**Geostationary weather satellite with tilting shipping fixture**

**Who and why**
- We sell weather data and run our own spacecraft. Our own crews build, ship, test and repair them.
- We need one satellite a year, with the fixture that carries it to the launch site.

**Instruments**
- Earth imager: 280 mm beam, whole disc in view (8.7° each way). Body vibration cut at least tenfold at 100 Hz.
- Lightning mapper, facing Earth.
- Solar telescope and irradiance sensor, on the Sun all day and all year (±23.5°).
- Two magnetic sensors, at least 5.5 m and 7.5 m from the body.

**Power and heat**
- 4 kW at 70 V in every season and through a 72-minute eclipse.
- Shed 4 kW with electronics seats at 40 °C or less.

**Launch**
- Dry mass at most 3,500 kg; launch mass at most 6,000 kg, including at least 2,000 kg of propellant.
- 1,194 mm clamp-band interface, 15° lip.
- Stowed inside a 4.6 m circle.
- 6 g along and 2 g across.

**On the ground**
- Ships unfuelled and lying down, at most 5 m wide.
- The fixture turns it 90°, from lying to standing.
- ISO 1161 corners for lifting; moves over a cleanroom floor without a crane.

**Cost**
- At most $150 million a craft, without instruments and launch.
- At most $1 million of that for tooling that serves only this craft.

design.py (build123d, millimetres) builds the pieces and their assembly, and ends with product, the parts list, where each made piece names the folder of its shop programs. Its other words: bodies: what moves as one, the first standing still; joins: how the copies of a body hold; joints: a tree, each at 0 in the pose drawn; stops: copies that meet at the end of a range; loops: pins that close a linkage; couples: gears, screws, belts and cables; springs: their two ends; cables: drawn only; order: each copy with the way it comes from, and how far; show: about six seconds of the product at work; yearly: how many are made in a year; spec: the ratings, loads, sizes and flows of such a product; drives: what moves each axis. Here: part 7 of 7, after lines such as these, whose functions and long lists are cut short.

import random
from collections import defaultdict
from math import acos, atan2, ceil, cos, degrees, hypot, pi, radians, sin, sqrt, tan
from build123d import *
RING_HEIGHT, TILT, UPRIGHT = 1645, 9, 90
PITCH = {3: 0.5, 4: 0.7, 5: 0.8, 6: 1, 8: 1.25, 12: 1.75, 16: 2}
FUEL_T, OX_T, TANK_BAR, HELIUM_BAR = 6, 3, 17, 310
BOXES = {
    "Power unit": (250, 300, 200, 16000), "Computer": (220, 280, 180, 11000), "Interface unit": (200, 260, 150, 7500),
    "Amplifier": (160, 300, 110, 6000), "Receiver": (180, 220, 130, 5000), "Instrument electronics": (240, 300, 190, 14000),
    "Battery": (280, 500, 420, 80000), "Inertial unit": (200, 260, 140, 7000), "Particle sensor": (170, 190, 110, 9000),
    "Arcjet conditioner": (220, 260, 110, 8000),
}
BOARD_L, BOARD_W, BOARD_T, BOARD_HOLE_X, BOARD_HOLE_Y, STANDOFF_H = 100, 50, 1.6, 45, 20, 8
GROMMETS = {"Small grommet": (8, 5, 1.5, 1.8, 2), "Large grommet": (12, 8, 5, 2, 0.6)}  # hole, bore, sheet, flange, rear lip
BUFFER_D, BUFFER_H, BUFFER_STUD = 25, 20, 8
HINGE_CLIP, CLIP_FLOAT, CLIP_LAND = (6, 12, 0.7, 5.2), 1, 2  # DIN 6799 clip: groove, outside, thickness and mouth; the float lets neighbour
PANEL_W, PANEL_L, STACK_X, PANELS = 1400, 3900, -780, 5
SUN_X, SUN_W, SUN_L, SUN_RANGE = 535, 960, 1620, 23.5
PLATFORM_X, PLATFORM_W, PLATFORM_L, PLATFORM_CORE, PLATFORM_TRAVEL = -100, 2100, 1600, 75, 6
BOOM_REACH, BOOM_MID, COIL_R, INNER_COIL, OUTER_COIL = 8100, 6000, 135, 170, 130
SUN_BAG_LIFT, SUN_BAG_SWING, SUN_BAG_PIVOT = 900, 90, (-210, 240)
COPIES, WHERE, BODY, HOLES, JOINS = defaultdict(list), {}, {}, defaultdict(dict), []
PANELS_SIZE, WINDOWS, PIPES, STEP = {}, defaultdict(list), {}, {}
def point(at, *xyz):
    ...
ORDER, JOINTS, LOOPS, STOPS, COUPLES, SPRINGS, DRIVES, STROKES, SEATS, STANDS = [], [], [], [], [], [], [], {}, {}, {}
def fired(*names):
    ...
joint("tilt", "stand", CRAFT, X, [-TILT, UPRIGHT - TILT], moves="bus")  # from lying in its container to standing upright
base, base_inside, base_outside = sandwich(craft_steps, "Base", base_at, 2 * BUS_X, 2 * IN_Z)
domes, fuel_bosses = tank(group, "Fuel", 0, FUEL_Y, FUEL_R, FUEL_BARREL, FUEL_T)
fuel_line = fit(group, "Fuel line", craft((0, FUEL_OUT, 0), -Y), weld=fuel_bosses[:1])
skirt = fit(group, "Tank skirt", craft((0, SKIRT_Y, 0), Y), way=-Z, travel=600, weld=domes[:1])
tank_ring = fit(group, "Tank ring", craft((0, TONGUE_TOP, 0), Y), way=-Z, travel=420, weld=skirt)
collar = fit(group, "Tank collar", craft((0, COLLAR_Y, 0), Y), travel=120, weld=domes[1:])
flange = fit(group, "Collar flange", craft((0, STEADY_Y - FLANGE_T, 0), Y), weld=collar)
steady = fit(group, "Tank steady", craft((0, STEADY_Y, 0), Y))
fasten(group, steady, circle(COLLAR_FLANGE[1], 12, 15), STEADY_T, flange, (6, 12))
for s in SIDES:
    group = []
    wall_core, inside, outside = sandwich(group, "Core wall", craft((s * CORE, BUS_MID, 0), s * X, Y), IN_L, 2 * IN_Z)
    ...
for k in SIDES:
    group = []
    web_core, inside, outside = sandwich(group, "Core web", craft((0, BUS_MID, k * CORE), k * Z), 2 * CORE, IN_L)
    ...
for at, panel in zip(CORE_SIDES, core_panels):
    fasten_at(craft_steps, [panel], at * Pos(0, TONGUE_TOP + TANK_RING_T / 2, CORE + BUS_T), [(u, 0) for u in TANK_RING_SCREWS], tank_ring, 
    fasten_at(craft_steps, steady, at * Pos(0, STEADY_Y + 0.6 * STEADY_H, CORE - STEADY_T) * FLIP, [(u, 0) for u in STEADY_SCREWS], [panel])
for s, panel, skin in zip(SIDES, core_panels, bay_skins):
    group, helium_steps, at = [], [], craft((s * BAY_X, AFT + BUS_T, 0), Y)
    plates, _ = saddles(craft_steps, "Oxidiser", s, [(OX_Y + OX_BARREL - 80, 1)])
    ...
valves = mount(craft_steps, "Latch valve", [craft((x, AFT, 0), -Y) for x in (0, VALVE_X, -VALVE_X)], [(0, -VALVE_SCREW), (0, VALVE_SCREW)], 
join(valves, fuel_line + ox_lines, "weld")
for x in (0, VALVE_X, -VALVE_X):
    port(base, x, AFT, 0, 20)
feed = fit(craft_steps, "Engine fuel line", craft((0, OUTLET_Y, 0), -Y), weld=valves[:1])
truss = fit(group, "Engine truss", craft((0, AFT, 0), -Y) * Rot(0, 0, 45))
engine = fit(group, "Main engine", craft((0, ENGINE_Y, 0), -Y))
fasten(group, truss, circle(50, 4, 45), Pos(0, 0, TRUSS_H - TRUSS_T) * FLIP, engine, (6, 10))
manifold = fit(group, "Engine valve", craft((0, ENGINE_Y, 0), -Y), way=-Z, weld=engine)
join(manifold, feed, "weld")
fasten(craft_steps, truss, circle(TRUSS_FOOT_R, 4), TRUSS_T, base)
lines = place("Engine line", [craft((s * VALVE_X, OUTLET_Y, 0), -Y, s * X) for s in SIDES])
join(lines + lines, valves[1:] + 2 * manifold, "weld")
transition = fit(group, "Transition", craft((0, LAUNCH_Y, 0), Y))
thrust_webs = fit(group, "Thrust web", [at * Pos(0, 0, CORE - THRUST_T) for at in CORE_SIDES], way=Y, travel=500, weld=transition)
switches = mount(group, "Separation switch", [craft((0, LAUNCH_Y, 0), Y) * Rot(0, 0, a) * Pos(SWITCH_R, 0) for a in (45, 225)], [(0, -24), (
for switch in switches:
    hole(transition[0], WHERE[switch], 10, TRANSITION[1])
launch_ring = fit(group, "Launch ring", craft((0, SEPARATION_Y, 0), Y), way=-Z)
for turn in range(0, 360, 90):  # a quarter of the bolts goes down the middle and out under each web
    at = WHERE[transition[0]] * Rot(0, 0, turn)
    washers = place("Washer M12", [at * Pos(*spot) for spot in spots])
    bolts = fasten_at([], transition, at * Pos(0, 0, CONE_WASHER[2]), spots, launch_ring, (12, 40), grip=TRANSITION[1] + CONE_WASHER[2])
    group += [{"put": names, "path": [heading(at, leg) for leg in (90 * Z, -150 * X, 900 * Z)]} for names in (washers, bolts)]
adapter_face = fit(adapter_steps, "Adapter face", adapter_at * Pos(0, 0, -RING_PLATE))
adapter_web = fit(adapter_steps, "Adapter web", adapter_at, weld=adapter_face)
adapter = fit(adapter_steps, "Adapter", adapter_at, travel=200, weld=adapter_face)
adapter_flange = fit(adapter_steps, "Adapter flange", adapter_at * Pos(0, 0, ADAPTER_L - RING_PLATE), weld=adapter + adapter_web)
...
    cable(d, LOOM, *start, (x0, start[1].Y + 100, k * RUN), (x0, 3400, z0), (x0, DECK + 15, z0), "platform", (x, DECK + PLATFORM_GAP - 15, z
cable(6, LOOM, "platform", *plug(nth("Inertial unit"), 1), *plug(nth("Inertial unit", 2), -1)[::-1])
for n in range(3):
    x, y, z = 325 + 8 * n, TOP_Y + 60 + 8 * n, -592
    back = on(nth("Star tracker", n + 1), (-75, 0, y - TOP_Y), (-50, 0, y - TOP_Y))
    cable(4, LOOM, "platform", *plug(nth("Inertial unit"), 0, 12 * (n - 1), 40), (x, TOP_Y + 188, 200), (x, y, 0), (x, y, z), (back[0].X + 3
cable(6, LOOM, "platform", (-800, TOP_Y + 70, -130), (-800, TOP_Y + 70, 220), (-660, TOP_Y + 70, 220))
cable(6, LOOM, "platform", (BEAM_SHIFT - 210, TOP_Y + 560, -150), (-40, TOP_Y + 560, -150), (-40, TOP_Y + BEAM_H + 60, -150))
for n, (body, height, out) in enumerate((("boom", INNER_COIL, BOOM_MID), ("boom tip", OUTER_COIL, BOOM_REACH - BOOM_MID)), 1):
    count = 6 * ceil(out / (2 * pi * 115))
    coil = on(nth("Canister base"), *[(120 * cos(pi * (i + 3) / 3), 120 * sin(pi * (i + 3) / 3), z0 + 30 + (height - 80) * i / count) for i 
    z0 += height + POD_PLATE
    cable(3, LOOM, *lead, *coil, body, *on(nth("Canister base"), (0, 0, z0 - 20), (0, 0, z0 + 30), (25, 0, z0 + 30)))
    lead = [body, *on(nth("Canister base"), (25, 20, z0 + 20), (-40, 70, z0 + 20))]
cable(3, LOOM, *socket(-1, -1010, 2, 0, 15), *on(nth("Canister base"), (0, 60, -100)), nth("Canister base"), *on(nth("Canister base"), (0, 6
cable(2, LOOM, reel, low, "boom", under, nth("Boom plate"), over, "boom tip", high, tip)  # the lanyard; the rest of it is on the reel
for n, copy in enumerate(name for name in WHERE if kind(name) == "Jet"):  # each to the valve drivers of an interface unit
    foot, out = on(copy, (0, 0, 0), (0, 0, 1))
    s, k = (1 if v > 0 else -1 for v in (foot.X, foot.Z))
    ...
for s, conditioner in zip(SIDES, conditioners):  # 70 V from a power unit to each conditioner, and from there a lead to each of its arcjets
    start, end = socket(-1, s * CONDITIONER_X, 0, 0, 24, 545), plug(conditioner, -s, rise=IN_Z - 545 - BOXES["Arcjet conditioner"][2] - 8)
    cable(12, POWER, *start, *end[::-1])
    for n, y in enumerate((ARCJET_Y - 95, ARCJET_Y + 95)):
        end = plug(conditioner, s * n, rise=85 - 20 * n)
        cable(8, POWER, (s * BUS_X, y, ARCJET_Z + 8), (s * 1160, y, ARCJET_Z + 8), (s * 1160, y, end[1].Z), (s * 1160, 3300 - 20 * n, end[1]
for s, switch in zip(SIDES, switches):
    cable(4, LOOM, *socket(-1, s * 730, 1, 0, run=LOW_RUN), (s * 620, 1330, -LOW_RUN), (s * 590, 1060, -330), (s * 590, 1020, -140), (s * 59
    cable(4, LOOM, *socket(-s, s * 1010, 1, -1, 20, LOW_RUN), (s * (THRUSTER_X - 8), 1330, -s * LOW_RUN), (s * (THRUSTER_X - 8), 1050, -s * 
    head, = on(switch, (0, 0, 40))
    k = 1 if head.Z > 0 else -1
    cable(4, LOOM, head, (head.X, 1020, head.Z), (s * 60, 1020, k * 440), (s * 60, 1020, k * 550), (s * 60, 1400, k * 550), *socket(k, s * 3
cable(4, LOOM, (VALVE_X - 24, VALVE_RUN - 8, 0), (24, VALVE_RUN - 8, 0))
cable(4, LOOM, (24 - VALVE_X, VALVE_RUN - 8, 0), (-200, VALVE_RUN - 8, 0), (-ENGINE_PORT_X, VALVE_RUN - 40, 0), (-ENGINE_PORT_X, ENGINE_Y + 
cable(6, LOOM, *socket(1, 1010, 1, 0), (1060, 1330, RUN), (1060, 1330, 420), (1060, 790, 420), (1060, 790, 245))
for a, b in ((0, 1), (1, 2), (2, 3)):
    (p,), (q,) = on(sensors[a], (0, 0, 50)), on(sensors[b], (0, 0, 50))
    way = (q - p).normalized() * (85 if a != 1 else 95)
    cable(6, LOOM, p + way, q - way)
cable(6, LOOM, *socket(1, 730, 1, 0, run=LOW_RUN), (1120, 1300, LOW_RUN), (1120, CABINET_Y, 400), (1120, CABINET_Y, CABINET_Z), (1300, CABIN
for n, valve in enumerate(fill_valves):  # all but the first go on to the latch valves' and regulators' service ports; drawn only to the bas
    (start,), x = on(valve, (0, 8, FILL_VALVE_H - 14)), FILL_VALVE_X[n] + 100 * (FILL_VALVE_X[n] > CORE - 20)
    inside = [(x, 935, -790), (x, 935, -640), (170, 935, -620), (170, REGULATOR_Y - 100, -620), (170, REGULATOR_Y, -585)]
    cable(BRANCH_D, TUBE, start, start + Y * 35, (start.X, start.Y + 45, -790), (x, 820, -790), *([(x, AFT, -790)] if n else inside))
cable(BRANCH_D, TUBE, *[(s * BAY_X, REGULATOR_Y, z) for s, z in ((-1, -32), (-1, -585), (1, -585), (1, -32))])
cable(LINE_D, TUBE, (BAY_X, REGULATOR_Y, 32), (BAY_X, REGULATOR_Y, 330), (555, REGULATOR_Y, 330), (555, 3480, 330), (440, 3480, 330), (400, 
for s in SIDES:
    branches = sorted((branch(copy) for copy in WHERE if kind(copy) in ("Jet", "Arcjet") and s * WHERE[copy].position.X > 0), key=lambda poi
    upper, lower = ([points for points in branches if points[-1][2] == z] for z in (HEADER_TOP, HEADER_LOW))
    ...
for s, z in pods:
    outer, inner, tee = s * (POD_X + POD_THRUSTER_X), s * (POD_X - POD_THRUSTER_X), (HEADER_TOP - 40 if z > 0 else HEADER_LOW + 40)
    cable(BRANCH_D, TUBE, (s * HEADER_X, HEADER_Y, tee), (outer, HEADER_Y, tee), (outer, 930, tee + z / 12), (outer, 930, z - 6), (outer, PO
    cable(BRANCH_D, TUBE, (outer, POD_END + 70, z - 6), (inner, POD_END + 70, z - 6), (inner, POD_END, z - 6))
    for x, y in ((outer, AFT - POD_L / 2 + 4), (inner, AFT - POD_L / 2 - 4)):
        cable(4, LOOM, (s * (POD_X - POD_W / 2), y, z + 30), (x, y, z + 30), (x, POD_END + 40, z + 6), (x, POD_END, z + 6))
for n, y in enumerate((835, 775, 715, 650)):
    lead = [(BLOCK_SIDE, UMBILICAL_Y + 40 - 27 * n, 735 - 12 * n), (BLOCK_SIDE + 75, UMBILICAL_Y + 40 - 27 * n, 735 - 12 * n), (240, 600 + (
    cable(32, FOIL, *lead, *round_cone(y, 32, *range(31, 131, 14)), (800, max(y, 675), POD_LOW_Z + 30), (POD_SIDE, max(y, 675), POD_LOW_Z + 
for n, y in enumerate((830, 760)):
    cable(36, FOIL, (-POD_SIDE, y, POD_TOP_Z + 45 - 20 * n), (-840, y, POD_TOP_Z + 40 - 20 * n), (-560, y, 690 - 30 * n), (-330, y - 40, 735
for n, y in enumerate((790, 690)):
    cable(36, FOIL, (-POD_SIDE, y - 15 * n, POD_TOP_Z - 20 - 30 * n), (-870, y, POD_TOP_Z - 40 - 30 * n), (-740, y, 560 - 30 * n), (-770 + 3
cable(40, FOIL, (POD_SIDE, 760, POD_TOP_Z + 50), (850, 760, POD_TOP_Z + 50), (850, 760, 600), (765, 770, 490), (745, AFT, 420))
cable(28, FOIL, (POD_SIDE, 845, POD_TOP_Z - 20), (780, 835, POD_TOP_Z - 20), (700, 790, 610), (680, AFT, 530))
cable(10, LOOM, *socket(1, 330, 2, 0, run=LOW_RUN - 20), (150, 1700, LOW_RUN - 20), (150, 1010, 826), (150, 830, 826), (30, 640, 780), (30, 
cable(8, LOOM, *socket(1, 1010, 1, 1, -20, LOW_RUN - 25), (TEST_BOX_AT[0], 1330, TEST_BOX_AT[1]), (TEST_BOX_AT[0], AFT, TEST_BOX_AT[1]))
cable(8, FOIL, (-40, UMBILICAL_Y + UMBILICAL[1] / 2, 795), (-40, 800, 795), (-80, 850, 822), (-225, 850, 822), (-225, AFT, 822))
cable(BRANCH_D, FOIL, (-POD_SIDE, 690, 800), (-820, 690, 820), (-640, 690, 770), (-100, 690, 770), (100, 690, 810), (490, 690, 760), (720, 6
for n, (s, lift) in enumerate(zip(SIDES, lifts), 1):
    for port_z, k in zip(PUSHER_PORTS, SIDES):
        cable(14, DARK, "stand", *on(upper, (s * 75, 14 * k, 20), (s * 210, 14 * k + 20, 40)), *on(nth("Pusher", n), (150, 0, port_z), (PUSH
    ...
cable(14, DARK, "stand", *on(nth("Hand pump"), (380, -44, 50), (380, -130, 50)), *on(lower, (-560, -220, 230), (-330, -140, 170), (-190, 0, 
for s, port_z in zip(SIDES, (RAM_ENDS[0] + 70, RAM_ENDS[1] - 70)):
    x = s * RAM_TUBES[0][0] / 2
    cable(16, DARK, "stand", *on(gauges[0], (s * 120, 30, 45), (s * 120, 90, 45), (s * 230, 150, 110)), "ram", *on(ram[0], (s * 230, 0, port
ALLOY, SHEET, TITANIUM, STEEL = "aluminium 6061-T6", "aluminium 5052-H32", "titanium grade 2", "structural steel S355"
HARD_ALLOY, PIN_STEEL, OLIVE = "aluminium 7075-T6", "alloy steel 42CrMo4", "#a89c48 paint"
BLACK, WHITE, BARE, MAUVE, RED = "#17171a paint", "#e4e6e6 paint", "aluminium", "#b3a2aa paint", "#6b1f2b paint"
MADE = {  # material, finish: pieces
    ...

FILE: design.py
    (SHEET, WHITE): "Ring back, Ring front, Ring rim, Ring brow, Ring throat, Ring cheek, Cheek rib, Band block, Ram lug, Ring lug",
    (ALLOY, WHITE): "Ring spacer",
    (SHEET, MAUVE): "Upper stay, Lower stay, Outrigger foot, Ground plane, Stay foot",
    (ALLOY, MAUVE): "Spar, Mast, Outrigger",
    (ALLOY, BARE): "Long cleat, Short cleat, Foot cleat, End cleat, Wheel hub, Drive housing, Gear case, Drive shaft, Bearing spacer, Preload ring, Wing table, Rotor sleeve, Motor housing, Trailer housing, "
                   "Hinge lug, Panel lug, Stack spacer, Lock spacer, Lock post, Inner boom post, Outer boom post, Scan pedestal, Scan mirror, Dish arm",
    (HARD_ALLOY, "black aluminium"): "Launch ring",
    (ALLOY, BLACK): "Transition, Yoke root, Yoke arm, Yoke beam, Yoke tab, Hinge beam, Panel beam, Frame rib, Yoke rest",
    (SHEET, "#202022 paint"): "Handle",
    (TITANIUM, "titanium"): "Fuel barrel, Fuel dome, Oxidiser barrel, Oxidiser dome, Tank boss, Fuel line, Engine fuel line, Helium line, Oxidiser line, Engine line, "
                            "Fuel vane, Oxidiser vane, Tank skirt, Tank ring, Tank collar, Collar flange, Oxidiser skirt, Oxidiser foot",
    ("stainless steel 304", "stainless steel"): "Flywheel, Wheel shaft, Wheel spacer, Wheel cap, Bearing retainer, Trailer pin, Hinge pin",
    ("stainless steel 420", "stainless steel"): "Drive wheel, Drive pinion",
    ("stainless spring steel 301", "stainless steel"): "Hinge spring",
    ("PET", "#c4b6ba plastic"): "Big radome, Small radome",
    ("PET", "clear"): "Ring window",
    ("fabric", "silver"): "Sun bag, Front skirt, Side skirt, Aft bag, Side bag, Stack wrap, Corner wrap",  # aluminised film on scrim
    ("fabric", "#ab9aa2 plastic"): "Dish shroud",
    ("fabric", "#8f7d85 plastic"): "Horn sleeve",
    ("fabric", "#1d1c22 plastic"): "Side blanket, Apron blanket",
    ("FR4", "green"): "Driver board",
    (STEEL, WHITE): "Keel, End channel, Side channel, Corner post, Channel rib, Tow lug, Control plate, Sill beam, Pallet deck, Lid lug, Rail seat, Plinth, Plinth end, Ram seat, Ram cheek, Cylinder lug, "
                    "Post, Post cap, Brace, Brace rib, Tie beam, Valve plate, Pusher lug, Bearing block",
    (STEEL, "#8d8a84 paint"): "Sill end, Sill pin",
    (PIN_STEEL, WHITE): "Trunnion, Ram pin, Cylinder pin",
    ("phosphor bronze", "bronze"): "Trunnion bush",
    (ALLOY, OLIVE): "Inner rail, Outer rail, Cross arm, Rail prop, Rear rail, Rail leg, Left rail, Left prop, Side rail, End rail",
    (SHEET, OLIVE): "Rail eye, Rail foot",
}
BOUGHT = {  # what is ordered, finish: the pieces of that unit with their grams
    ("overwrapped helium tank 70 l, 310 bar", "#7a2530 paint"): {"Helium tank": 17000},
    ("helium pressure regulator 310 to 17 bar with check valves, relief valve, cross-feed and second outlet", "titanium"): {"Regulator": 1200},
    ("propellant latch valve with weld stubs, filter, fill port and branch outlets, 28 V", "titanium"): {"Latch valve": 800},
    ("surface tension propellant trap 3 l with sponge and screen", "titanium"): {"Propellant trap": 1500},
    ("silicone edge channel 6 mm for 4 mm sheet, ring 546", "#b5482a plastic"): {"Oxidiser liner": 170},
    ("silicone edge channel 6 mm for 4 mm sheet, ring 400", "#b5482a plastic"): {"Helium liner": 125},
    ("sealed separation switch 28 V", "stainless steel"): {"Separation switch": 90},
    ("fill and drain valve 310 bar with side outlet and sealing cap", "titanium"): {"Fill valve": 70},
    ("self-adhesive hook tape for blankets, 80 x 18", "#b9b4bd plastic"): {"Hook tape": 1.5},
    ("black polyimide blanket tape 25 wide, 2.5 m", "#17171a plastic"): {"Shroud tape": 35},
    ("black polyimide blanket tape 25 wide, 6 m", "#17171a plastic"): {"Sleeve tape": 95},
    ("bonded cable tie mount 25 x 25", "#d9d9d2 plastic"): {"Tie mount": 2.5},
    ("ground test connector box with cover", BARE): {"Test connector box": 900},
    ("450 N bipropellant apogee engine", "#6d6c74 paint"): {"Main engine": 4300},
    ("apogee engine valve block, 28 V", "titanium"): {"Engine valve": 1500},
    ("22 N thruster with valve, 28 V", "stainless steel"): {"Thruster": 650},
    ("low-thrust hydrazine jet with valve and cap, 28 V", "#cfcdc4 paint"): {"Jet": 400},
    ("hydrazine arcjet 2 kW", "stainless steel"): {"Arcjet": 1600},
    ("arcjet power conditioner, 70 V in, 100 V 20 A out with start pulse, for either of two arcjets", BLACK): {"Arcjet conditioner": BOXES["Arcjet conditioner"][3]},
    ("heated propellant line filter", "#8a4524 paint"): {"Line filter": 300},
    ("power regulation and distribution unit 70 V with fused outputs", BLACK): {"Power unit": BOXES["Power unit"][3]},
    ("flight computer or data handling unit 70 V", BLACK): {"Computer": BOXES["Computer"][3]},
    ("remote interface unit 70 V with valve and release drivers", BLACK): {"Interface unit": BOXES["Interface unit"][3]},
    ("travelling-wave tube amplifier 70 V", BARE): {"Amplifier": BOXES["Amplifier"][3]},
    ("transponder and converter unit 28 V with diplexer", BARE): {"Receiver": BOXES["Receiver"][3]},
    ("instrument electronics unit 28 V", BLACK): {"Instrument electronics": BOXES["Instrument electronics"][3]},
    ("lithium-ion battery 6 kWh with fuse, protection and thermistors", BARE): {"Battery": BOXES["Battery"][3]},
    ("inertial reference unit 28 V", BLACK): {"Inertial unit": BOXES["Inertial unit"][3]},
    ("particle sensor 28 V", "gold"): {"Particle sensor": BOXES["Particle sensor"][3]},
    ("brushless wheel motor kit for vacuum, 50 x 8, wound for 6000 rpm at 28 V, 3.5 A peak, with Hall sensors", "copper"): {"Wheel stator": 85, "Wheel magnets": 35},
    ("brushless gimbal motor kit for vacuum, 70 x 10, 0.75 N m at 2 A, 28 V, redundant windings", "copper"): {"Gimbal stator": 195, "Gimbal magnets": 72},
    ("pancake resolver 70 x 40", "steel"): {"Resolver stator": 140, "Resolver rotor": 40},
    ("absolute ring encoder 128 x 92 with read head, 5 V, analogue output", "steel"): {"Encoder ring": 140, "Encoder head": 20},
    ("strain wave reducer, shaft input unit 25, 160 to 1, 67 N m", "steel"): {"Reducer housing": 1430, "Reducer output": 480, "Reducer input": 90},
    ("differential planetary reducer 49 to 1, hollow shaft", "steel"): {"Planetary housing": 5200, "Planetary output": 1900, "Planetary input": 250},
    ("brushless motor 0.5 N m at 2 A, 28 V, with resolver and redundant windings", BLACK): {"Drive motor": 900, "Drive motor shaft": 52},
    ("slip ring 70 V 80 A with data channels and position potentiometer", BARE): {"Slip ring": 1400, "Slip ring rotor": 900},
    ("thin section bearing 100 x 125 x 13, angular, of a matched pair, vacuum grease", "steel"): {"Main bearing outer": 190, "Main bearing inner": 120},
    ("shielded precision bearing 6001, 12 x 28 x 8, with vacuum oil in a porous cage", "steel"): {"Wheel bearing outer": 13, "Wheel bearing inner": 8},

    ("wave spring for a 28 bore, 3.5 mm free, 60 N at 2 mm", "stainless steel"): {"Wave spring": 1},
    ("self-adhesive thermal gap pad 3 W/m K, 3.5 mm free, low outgassing", "#9aa0a8 plastic"): {"Heat pad": 22},
    ("sintered vent filter plug 24", "stainless steel"): {"Vent plug": 50},
    ("silicone buffer mount 25 x 20 M6, stud 8 mm and tapped hole", "#5b5d60 plastic"): {"Wheel buffer": 28},
    ("rubber grommet for an 8 mm hole, 8 x 5, 1.5 mm panel", "black rubber"): {"Small grommet": 0.5},
    ("rubber grommet for a 12 mm hole, 12 x 8, 5 mm panel", "black rubber"): {"Large grommet": 1},
    ("hinge with 28 V pin puller, viscous damper, 30 N m end latch and position switch", "titanium"): {"Latch hinge": 190, "Latch hinge leaf": 140},
    ("spring motor hinge actuator 20 N m with viscous damper, 50 N m end latch and keyed shaft", "#d9d7cf paint"): {"Hinge motor": 420, "Hinge motor shaft": 140},
    ("hold-down release actuator 28 V with retracting rod and collet tip", "titanium"): {"Release unit": 900, "Release rod": 95},
    ("hold-down release actuator 28 V with short retracting rod and collet tip", "titanium"): {"Short release unit": 600, "Short release rod": 35},
    ("cup for the collet tip of a hold-down rod", "#6a6258 paint"): {"Separation nut": 150},
    ("ball-seated preload nut with spindle, for the collet tip of a hold-down rod", "#4a443e paint"): {"Preload fitting": 250},
    ("triple-junction solar cell strings with cover glass, 1 kW", "#8f93a8 plastic"): {"Solar cells": 5500},
    ("coarse sun sensor with cover", "#8c1d22 paint"): {"Sun sensor": 170},
    ("pair of coarse sun sensors with covers", "#8c1d22 paint"): {"Sun sensor pair": 280},
    ("umbilical connector block with arming plugs, on a saddle", "#8d8560 paint"): {"Umbilical block": 3000},
    ("solar ultraviolet telescope 28 V", "silver"): {"Ultraviolet telescope": 56000},
    ("solar irradiance sensor 28 V 40 W", "silver"): {"Irradiance sensor": 30000},
    ("splash plate antenna feed", BARE): {"Dish feed": 1800},
    ("coaxial to waveguide launcher with polariser and flare", BARE): {"Horn launcher": 700},
    ("command antenna, S band", "#4a4038 paint"): {"Command antenna": 1500},
    ("navigation antenna, L1", WHITE): {"Navigation antenna": 2200},
    ("coiled glass-fibre lattice mast 6.3 m, three longerons, with end rings", "#c9b98a plastic"): {"Inner lattice": 2800, "Inner lattice head": 500},
    ("coiled glass-fibre lattice mast 2.2 m, three longerons, with end rings", "#c9b98a plastic"): {"Outer lattice": 1100, "Outer lattice head": 500},
    ("lanyard reel with damper and release", BARE): {"Lanyard damper": 700},
    ("three-axis fluxgate magnetometer", "gold"): {"Magnetometer": 1000},
    ("isolator strut, spring 550 N/mm, bellows damper 13 N s/mm in series with 1800 N/mm", "titanium"): {"Isolator": 2250, "Isolator head": 250},
    ("imager telescope with 16-band detectors and coolers, 28 V 450 W", BLACK): {"Telescope": 245000},
    ("ammonia heat pipe 200 W with evaporator and condenser saddles", BARE): {"Heat pipe": 1900},
    ("sealed ammonia heat pipe 12 x 25 x 2300, grooved aluminium, for bonding into a panel", BARE): {"Panel heat pipe": 950},
    ("direct-drive scan motor 1.4 N m with bearings and optical encoder", BLACK): {"Scan motor": 5200, "Scan motor shaft": 500},
    ("lightning mapper 28 V 400 W with loop heat pipe and radiator", "silver"): {"Lightning mapper": 110000},
    ("star tracker head with baffle", BLACK): {"Star tracker": 2500},
    ("shock recorder", "#c9cfcb paint"): {"Shock recorder": 900},
    ("air caster pad 420", "#d9480f paint"): {"Air pad": 22000, "Air cushion": 3000},
    ("swivel hoist ring M16", "#8a8062 paint"): {"Hoist ring": 1800},
    ("hydraulic hand valve", "#3b3b3e paint"): {"Hydraulic valve": 2000},
    ("ISO 1161 corner fitting, cast steel", WHITE): {"Corner fitting": 11000},
    ("compressed air coupling M16, supply", "#2a4fa8 paint"): {"Blue air port": 120},
    ("compressed air coupling M16, return", "#8c1d22 paint"): {"Red air port": 120},
    ("compressed air valve M16 with handle", "stainless steel"): {"Air valve": 110},
    ("insulated flat air duct 260 x 120 x 1330, capped, in a film sleeve", "#e6e2c6 plastic"): {"Air duct": 2500},
    ("double-acting hydraulic cylinder 48 x 28 x 120 with shoe, 250 bar", "#e8c413 paint"): {"Pusher": 4500, "Pusher rod": 7500},
    ("hydraulic hand pump 250 bar with lever", "#e8c413 paint"): {"Hand pump": 5000, "Pump lever": 1000},
    ("manifold with three pressure gauges", "stainless steel"): {"Gauge block": 8000},
    ("pressure gauge on a shut-off valve", "stainless steel"): {"Line gauge": 1300},
    ("three-stage synchronous double-acting telescopic hydraulic cylinder 170, 130, 90 x 920, 200 bar, with trunnion sockets and load-holding valves", "#7c1418 paint"):
        {"Ram barrel": 42000, "Ram outer sleeve": 22000, "Ram inner sleeve": 15000, "Ram rod": 12000},
    ("double-acting hydraulic cylinder 100 x 56 x 600, 200 bar, with load-holding valves", "#a9abb3 paint"): {"Lift barrel": 20000, "Lift rod": 17000},
}
HONEYCOMB_DENSITY = 0.07e-3  # grams a cubic millimetre, with inserts and adhesive

def threads(name, core=0):
    """The tapped holes of a bought piece; an insert runs through its core."""
    ends = {}
    for at, d, depth, tapped in HOLES[name].values():
        start = point(at)
        if tapped:
            ends[tuple(round(v, 1) for v in start[:2 if core else 3])] = d, [*start[:2], 0] if core else start, [*start[:2], core] if core else point(at, 0, 0, -depth)
    found = [{"male": False, "d": d, "pitch": PITCH[d], "from": a, "to": b} for d, a, b in ends.values()]
    return {"threads": found} if found else {}


PIECES = {name: {"folder": name.lower().replace(" ", "_").replace("-", "_"), "material": material, "finish": finish} for (material, finish), names in MADE.items() for name in names.split(", ")}
PIECES |= {name: {"bought": what, "finish": finish, "grams": grams, **threads(name)} for (what, finish), parts in BOUGHT.items() for name, grams in parts.items()}
for name in ("Helium tank", "Regulator", "Propellant trap", "Latch valve", "Main engine", "Engine valve"):  # what is welded into the feed system
    PIECES[name]["material"] = TITANIUM
for name in ("Ram outer sleeve", "Ram inner sleeve", "Ram rod", "Lift rod"):
    PIECES[name]["finish"] = "chrome"
for name in ("Pusher rod", "Pump lever"):
    PIECES[name]["finish"] = BLACK
for name in ("Blue air port", "Red air port", "Air valve"):
    PIECES[name]["threads"] = [{"male": True, "d": 16, "pitch": PITCH[16], "from": [0, 0, 0], "to": [0, 0, -14]}]
PIECES["Air cushion"]["finish"] = DARK
PIECES["Corner fitting"]["material"] = "cast steel"
for name in GROMMETS:
    PIECES[name] |= {"material": "rubber", "flexible": True}
for name in ("Oxidiser liner", "Helium liner", "Heat pad"):
    PIECES[name]["material"] = "silicone"
PIECES["Wheel buffer"]["threads"].append({"male": True, "d": 6, "pitch": PITCH[6], "from": [0, 0, 0], "to": [0, 0, -BUFFER_STUD]})
PIECES |= {name + " core": {"bought": f"aluminium honeycomb {core} mm with potted inserts and filled ports, {width:g} x {length:g}, {name.lower()}", "material": "aluminium", "finish": BARE,
                            "grams": round((width * length - sum(a * b for _, (a, b, _) in WINDOWS[name + " core"])) * core * HONEYCOMB_DENSITY), **threads(name + " core", core)} for name, (width, length, core, _) in PANELS_SIZE.items()}
PIECES |= {f"Trailer bearing {ring}": {"bought": "BEARING 6004"} for ring in ("outer", "inner")}
PIECES |= {name: {"bought": name.replace("Screw", "ISO4762")} for name in COPIES if name.startswith("Screw")}
PIECES |= {"Set screw M4x10": {"bought": "ISO4026 M4x10"}, "Nut M16": {"bought": "ISO4032 M16"}, "Standoff": {"bought": f"STANDOFF M3x{STANDOFF_H}"}}
PIECES |= {"Washer M12": {"bought": "ISO7089 M12"}, "Hinge clip": {"bought": f"DIN6799 {HINGE_CLIP[0]}"}}

product = {
    "name": "Geostationary weather satellite",
    "yearly": 1,
    "pieces": PIECES,
    "bodies": {name: [copy for copy in BODY if BODY[copy] == name] for name in ["stand", *(j["moves"] for j in JOINTS)]},
    "joins": JOINS,
    "joints": JOINTS,
    "loops": LOOPS,
    "stops": STOPS,
    "couples": COUPLES,
    "springs": SPRINGS,
    "drives": DRIVES,
    # 70 V rail, 57 A: solar cells, panel jumpers, wing bundle, slip ring (80 A), 12 mm red looms to the power units; both batteries feed it in eclipse.
    # Its fused outputs go down the 8 mm loom of each column to computers, interface units and amplifiers, and by a 12 mm lead to each arcjet conditioner.
    # Arcjets, 100 V 20 A, one on each side at a time: their conditioner, 8 mm leads; the batteries help during a burn.
    # 28 V rail, 60 A: made in the power units, down the same looms; a fused 4 mm cable takes 6 A and the serial bus to each driver board.
    # 5 V rail, 0.1 A: made on each driver board, for its controller, Hall sensors or resolver, and the angle sensor on the output.
    # Wheels 1 to 6, 3.5 A peak: the board in each wheel, 4 mm lead to windings and Hall sensors.
    # Wing drive motors 1 and 2, 3.5 A peak: the outer boards of the wing-side tray, 4 mm leads to windings, resolvers and the slip ring's potentiometer.
    # Sun platform motor, resolver and encoder, 3.5 A peak: the middle board of that tray, through slip ring, wing bundle and a 4 mm branch.
    # Dish azimuth and elevation motors, resolvers and encoders, 3.5 A peak: two boards of the radiator tray (the third is the spare), 4 mm leads.
    # The motors' spare windings have boards of their own, which are left out
    # Command and navigation antennas: coax to two transponders. Horns and dishes: coax to an amplifier, and a jumper to the transponder beside it.
    # Scan motors and encoders: the imager's own drivers, 6 mm leads; imager, mapper, gyros and star trackers hang on the three platform looms.
    # Valves, jets, release units, separation switches and particle sensors: the interface units, 4 to 8 mm leads. Boom reel and magnetometers: a converter unit, 3 mm leads.
    # The pods' thrusters hang on the foil-wrapped looms. Sun sensors, pin pullers and hinge switches join the wing's harness, and are drawn only to the nearest panel
    # Looms are laced to bonded mounts, and every panel and blanket has an earth strap; neither is drawn
    # The titanium ones are welded helium and hydrazine tubes, and one is the boom's lanyard; they are drawn as cables
    # There are no brakes, fans or stop button: the separation switches and the arming plugs in the umbilical block cut drives, valves and releases on the ground.
    "cables": CABLES,
    "order": ORDER,
    # On the ground each wing is tried with its hinges upright: the antenna wing while the craft lies, to be stowed again by hand, and the solar wing once it stands
    "show": [
        {"move": fired("antenna rod"), "seconds": 0.2},
        {"move": {"antenna wing": 90}, "seconds": 0.6},
        {"move": {"antenna wing": 0}, "seconds": 0.5},
        {"move": {"tilt": UPRIGHT - TILT}, "seconds": 1.3},
        {"move": {"sun bag.slide": SUN_BAG_LIFT}, "seconds": 0.3},
        {"move": FREED | fired("dish rod", *PLATFORM_RODS), "seconds": 0.4},
        {"move": {"panel 2": 90, "panel 4": 90, "platform": PLATFORM_TRAVEL / 2}, "seconds": 0.5},
        {"move": {f"panel {k}": 180 for k in range(2, PANELS + 1)} | {"dish azimuth": -90}, "seconds": 0.7},
        {"move": FRAME_OUT, "seconds": 0.7},
        {"move": {"root": 90, "boom": BOOM_MID, "boom tip": BOOM_REACH - BOOM_MID}, "seconds": 0.8},
        {"move": {"wing drive": 180, "sun platform": SUN_RANGE, "dish elevation": 9, "east-west mirror": 45, "north-south mirror": -45} | {f"wheel {k}": 720 for k in range(1, 7)}, "seconds": 1.3},
    ],
    "spec": {"grams": 2857000 + 2200000, "volts": 70, "watts": 4000,  # dry mass of the craft, and an estimate for fixture and pallet
             "loads": [{"in": f"{name} barrel-1", "bar": TANK_BAR} for name in ("Fuel", "Oxidiser")] + [{"in": "Helium line-2", "bar": HELIUM_BAR}]},
}
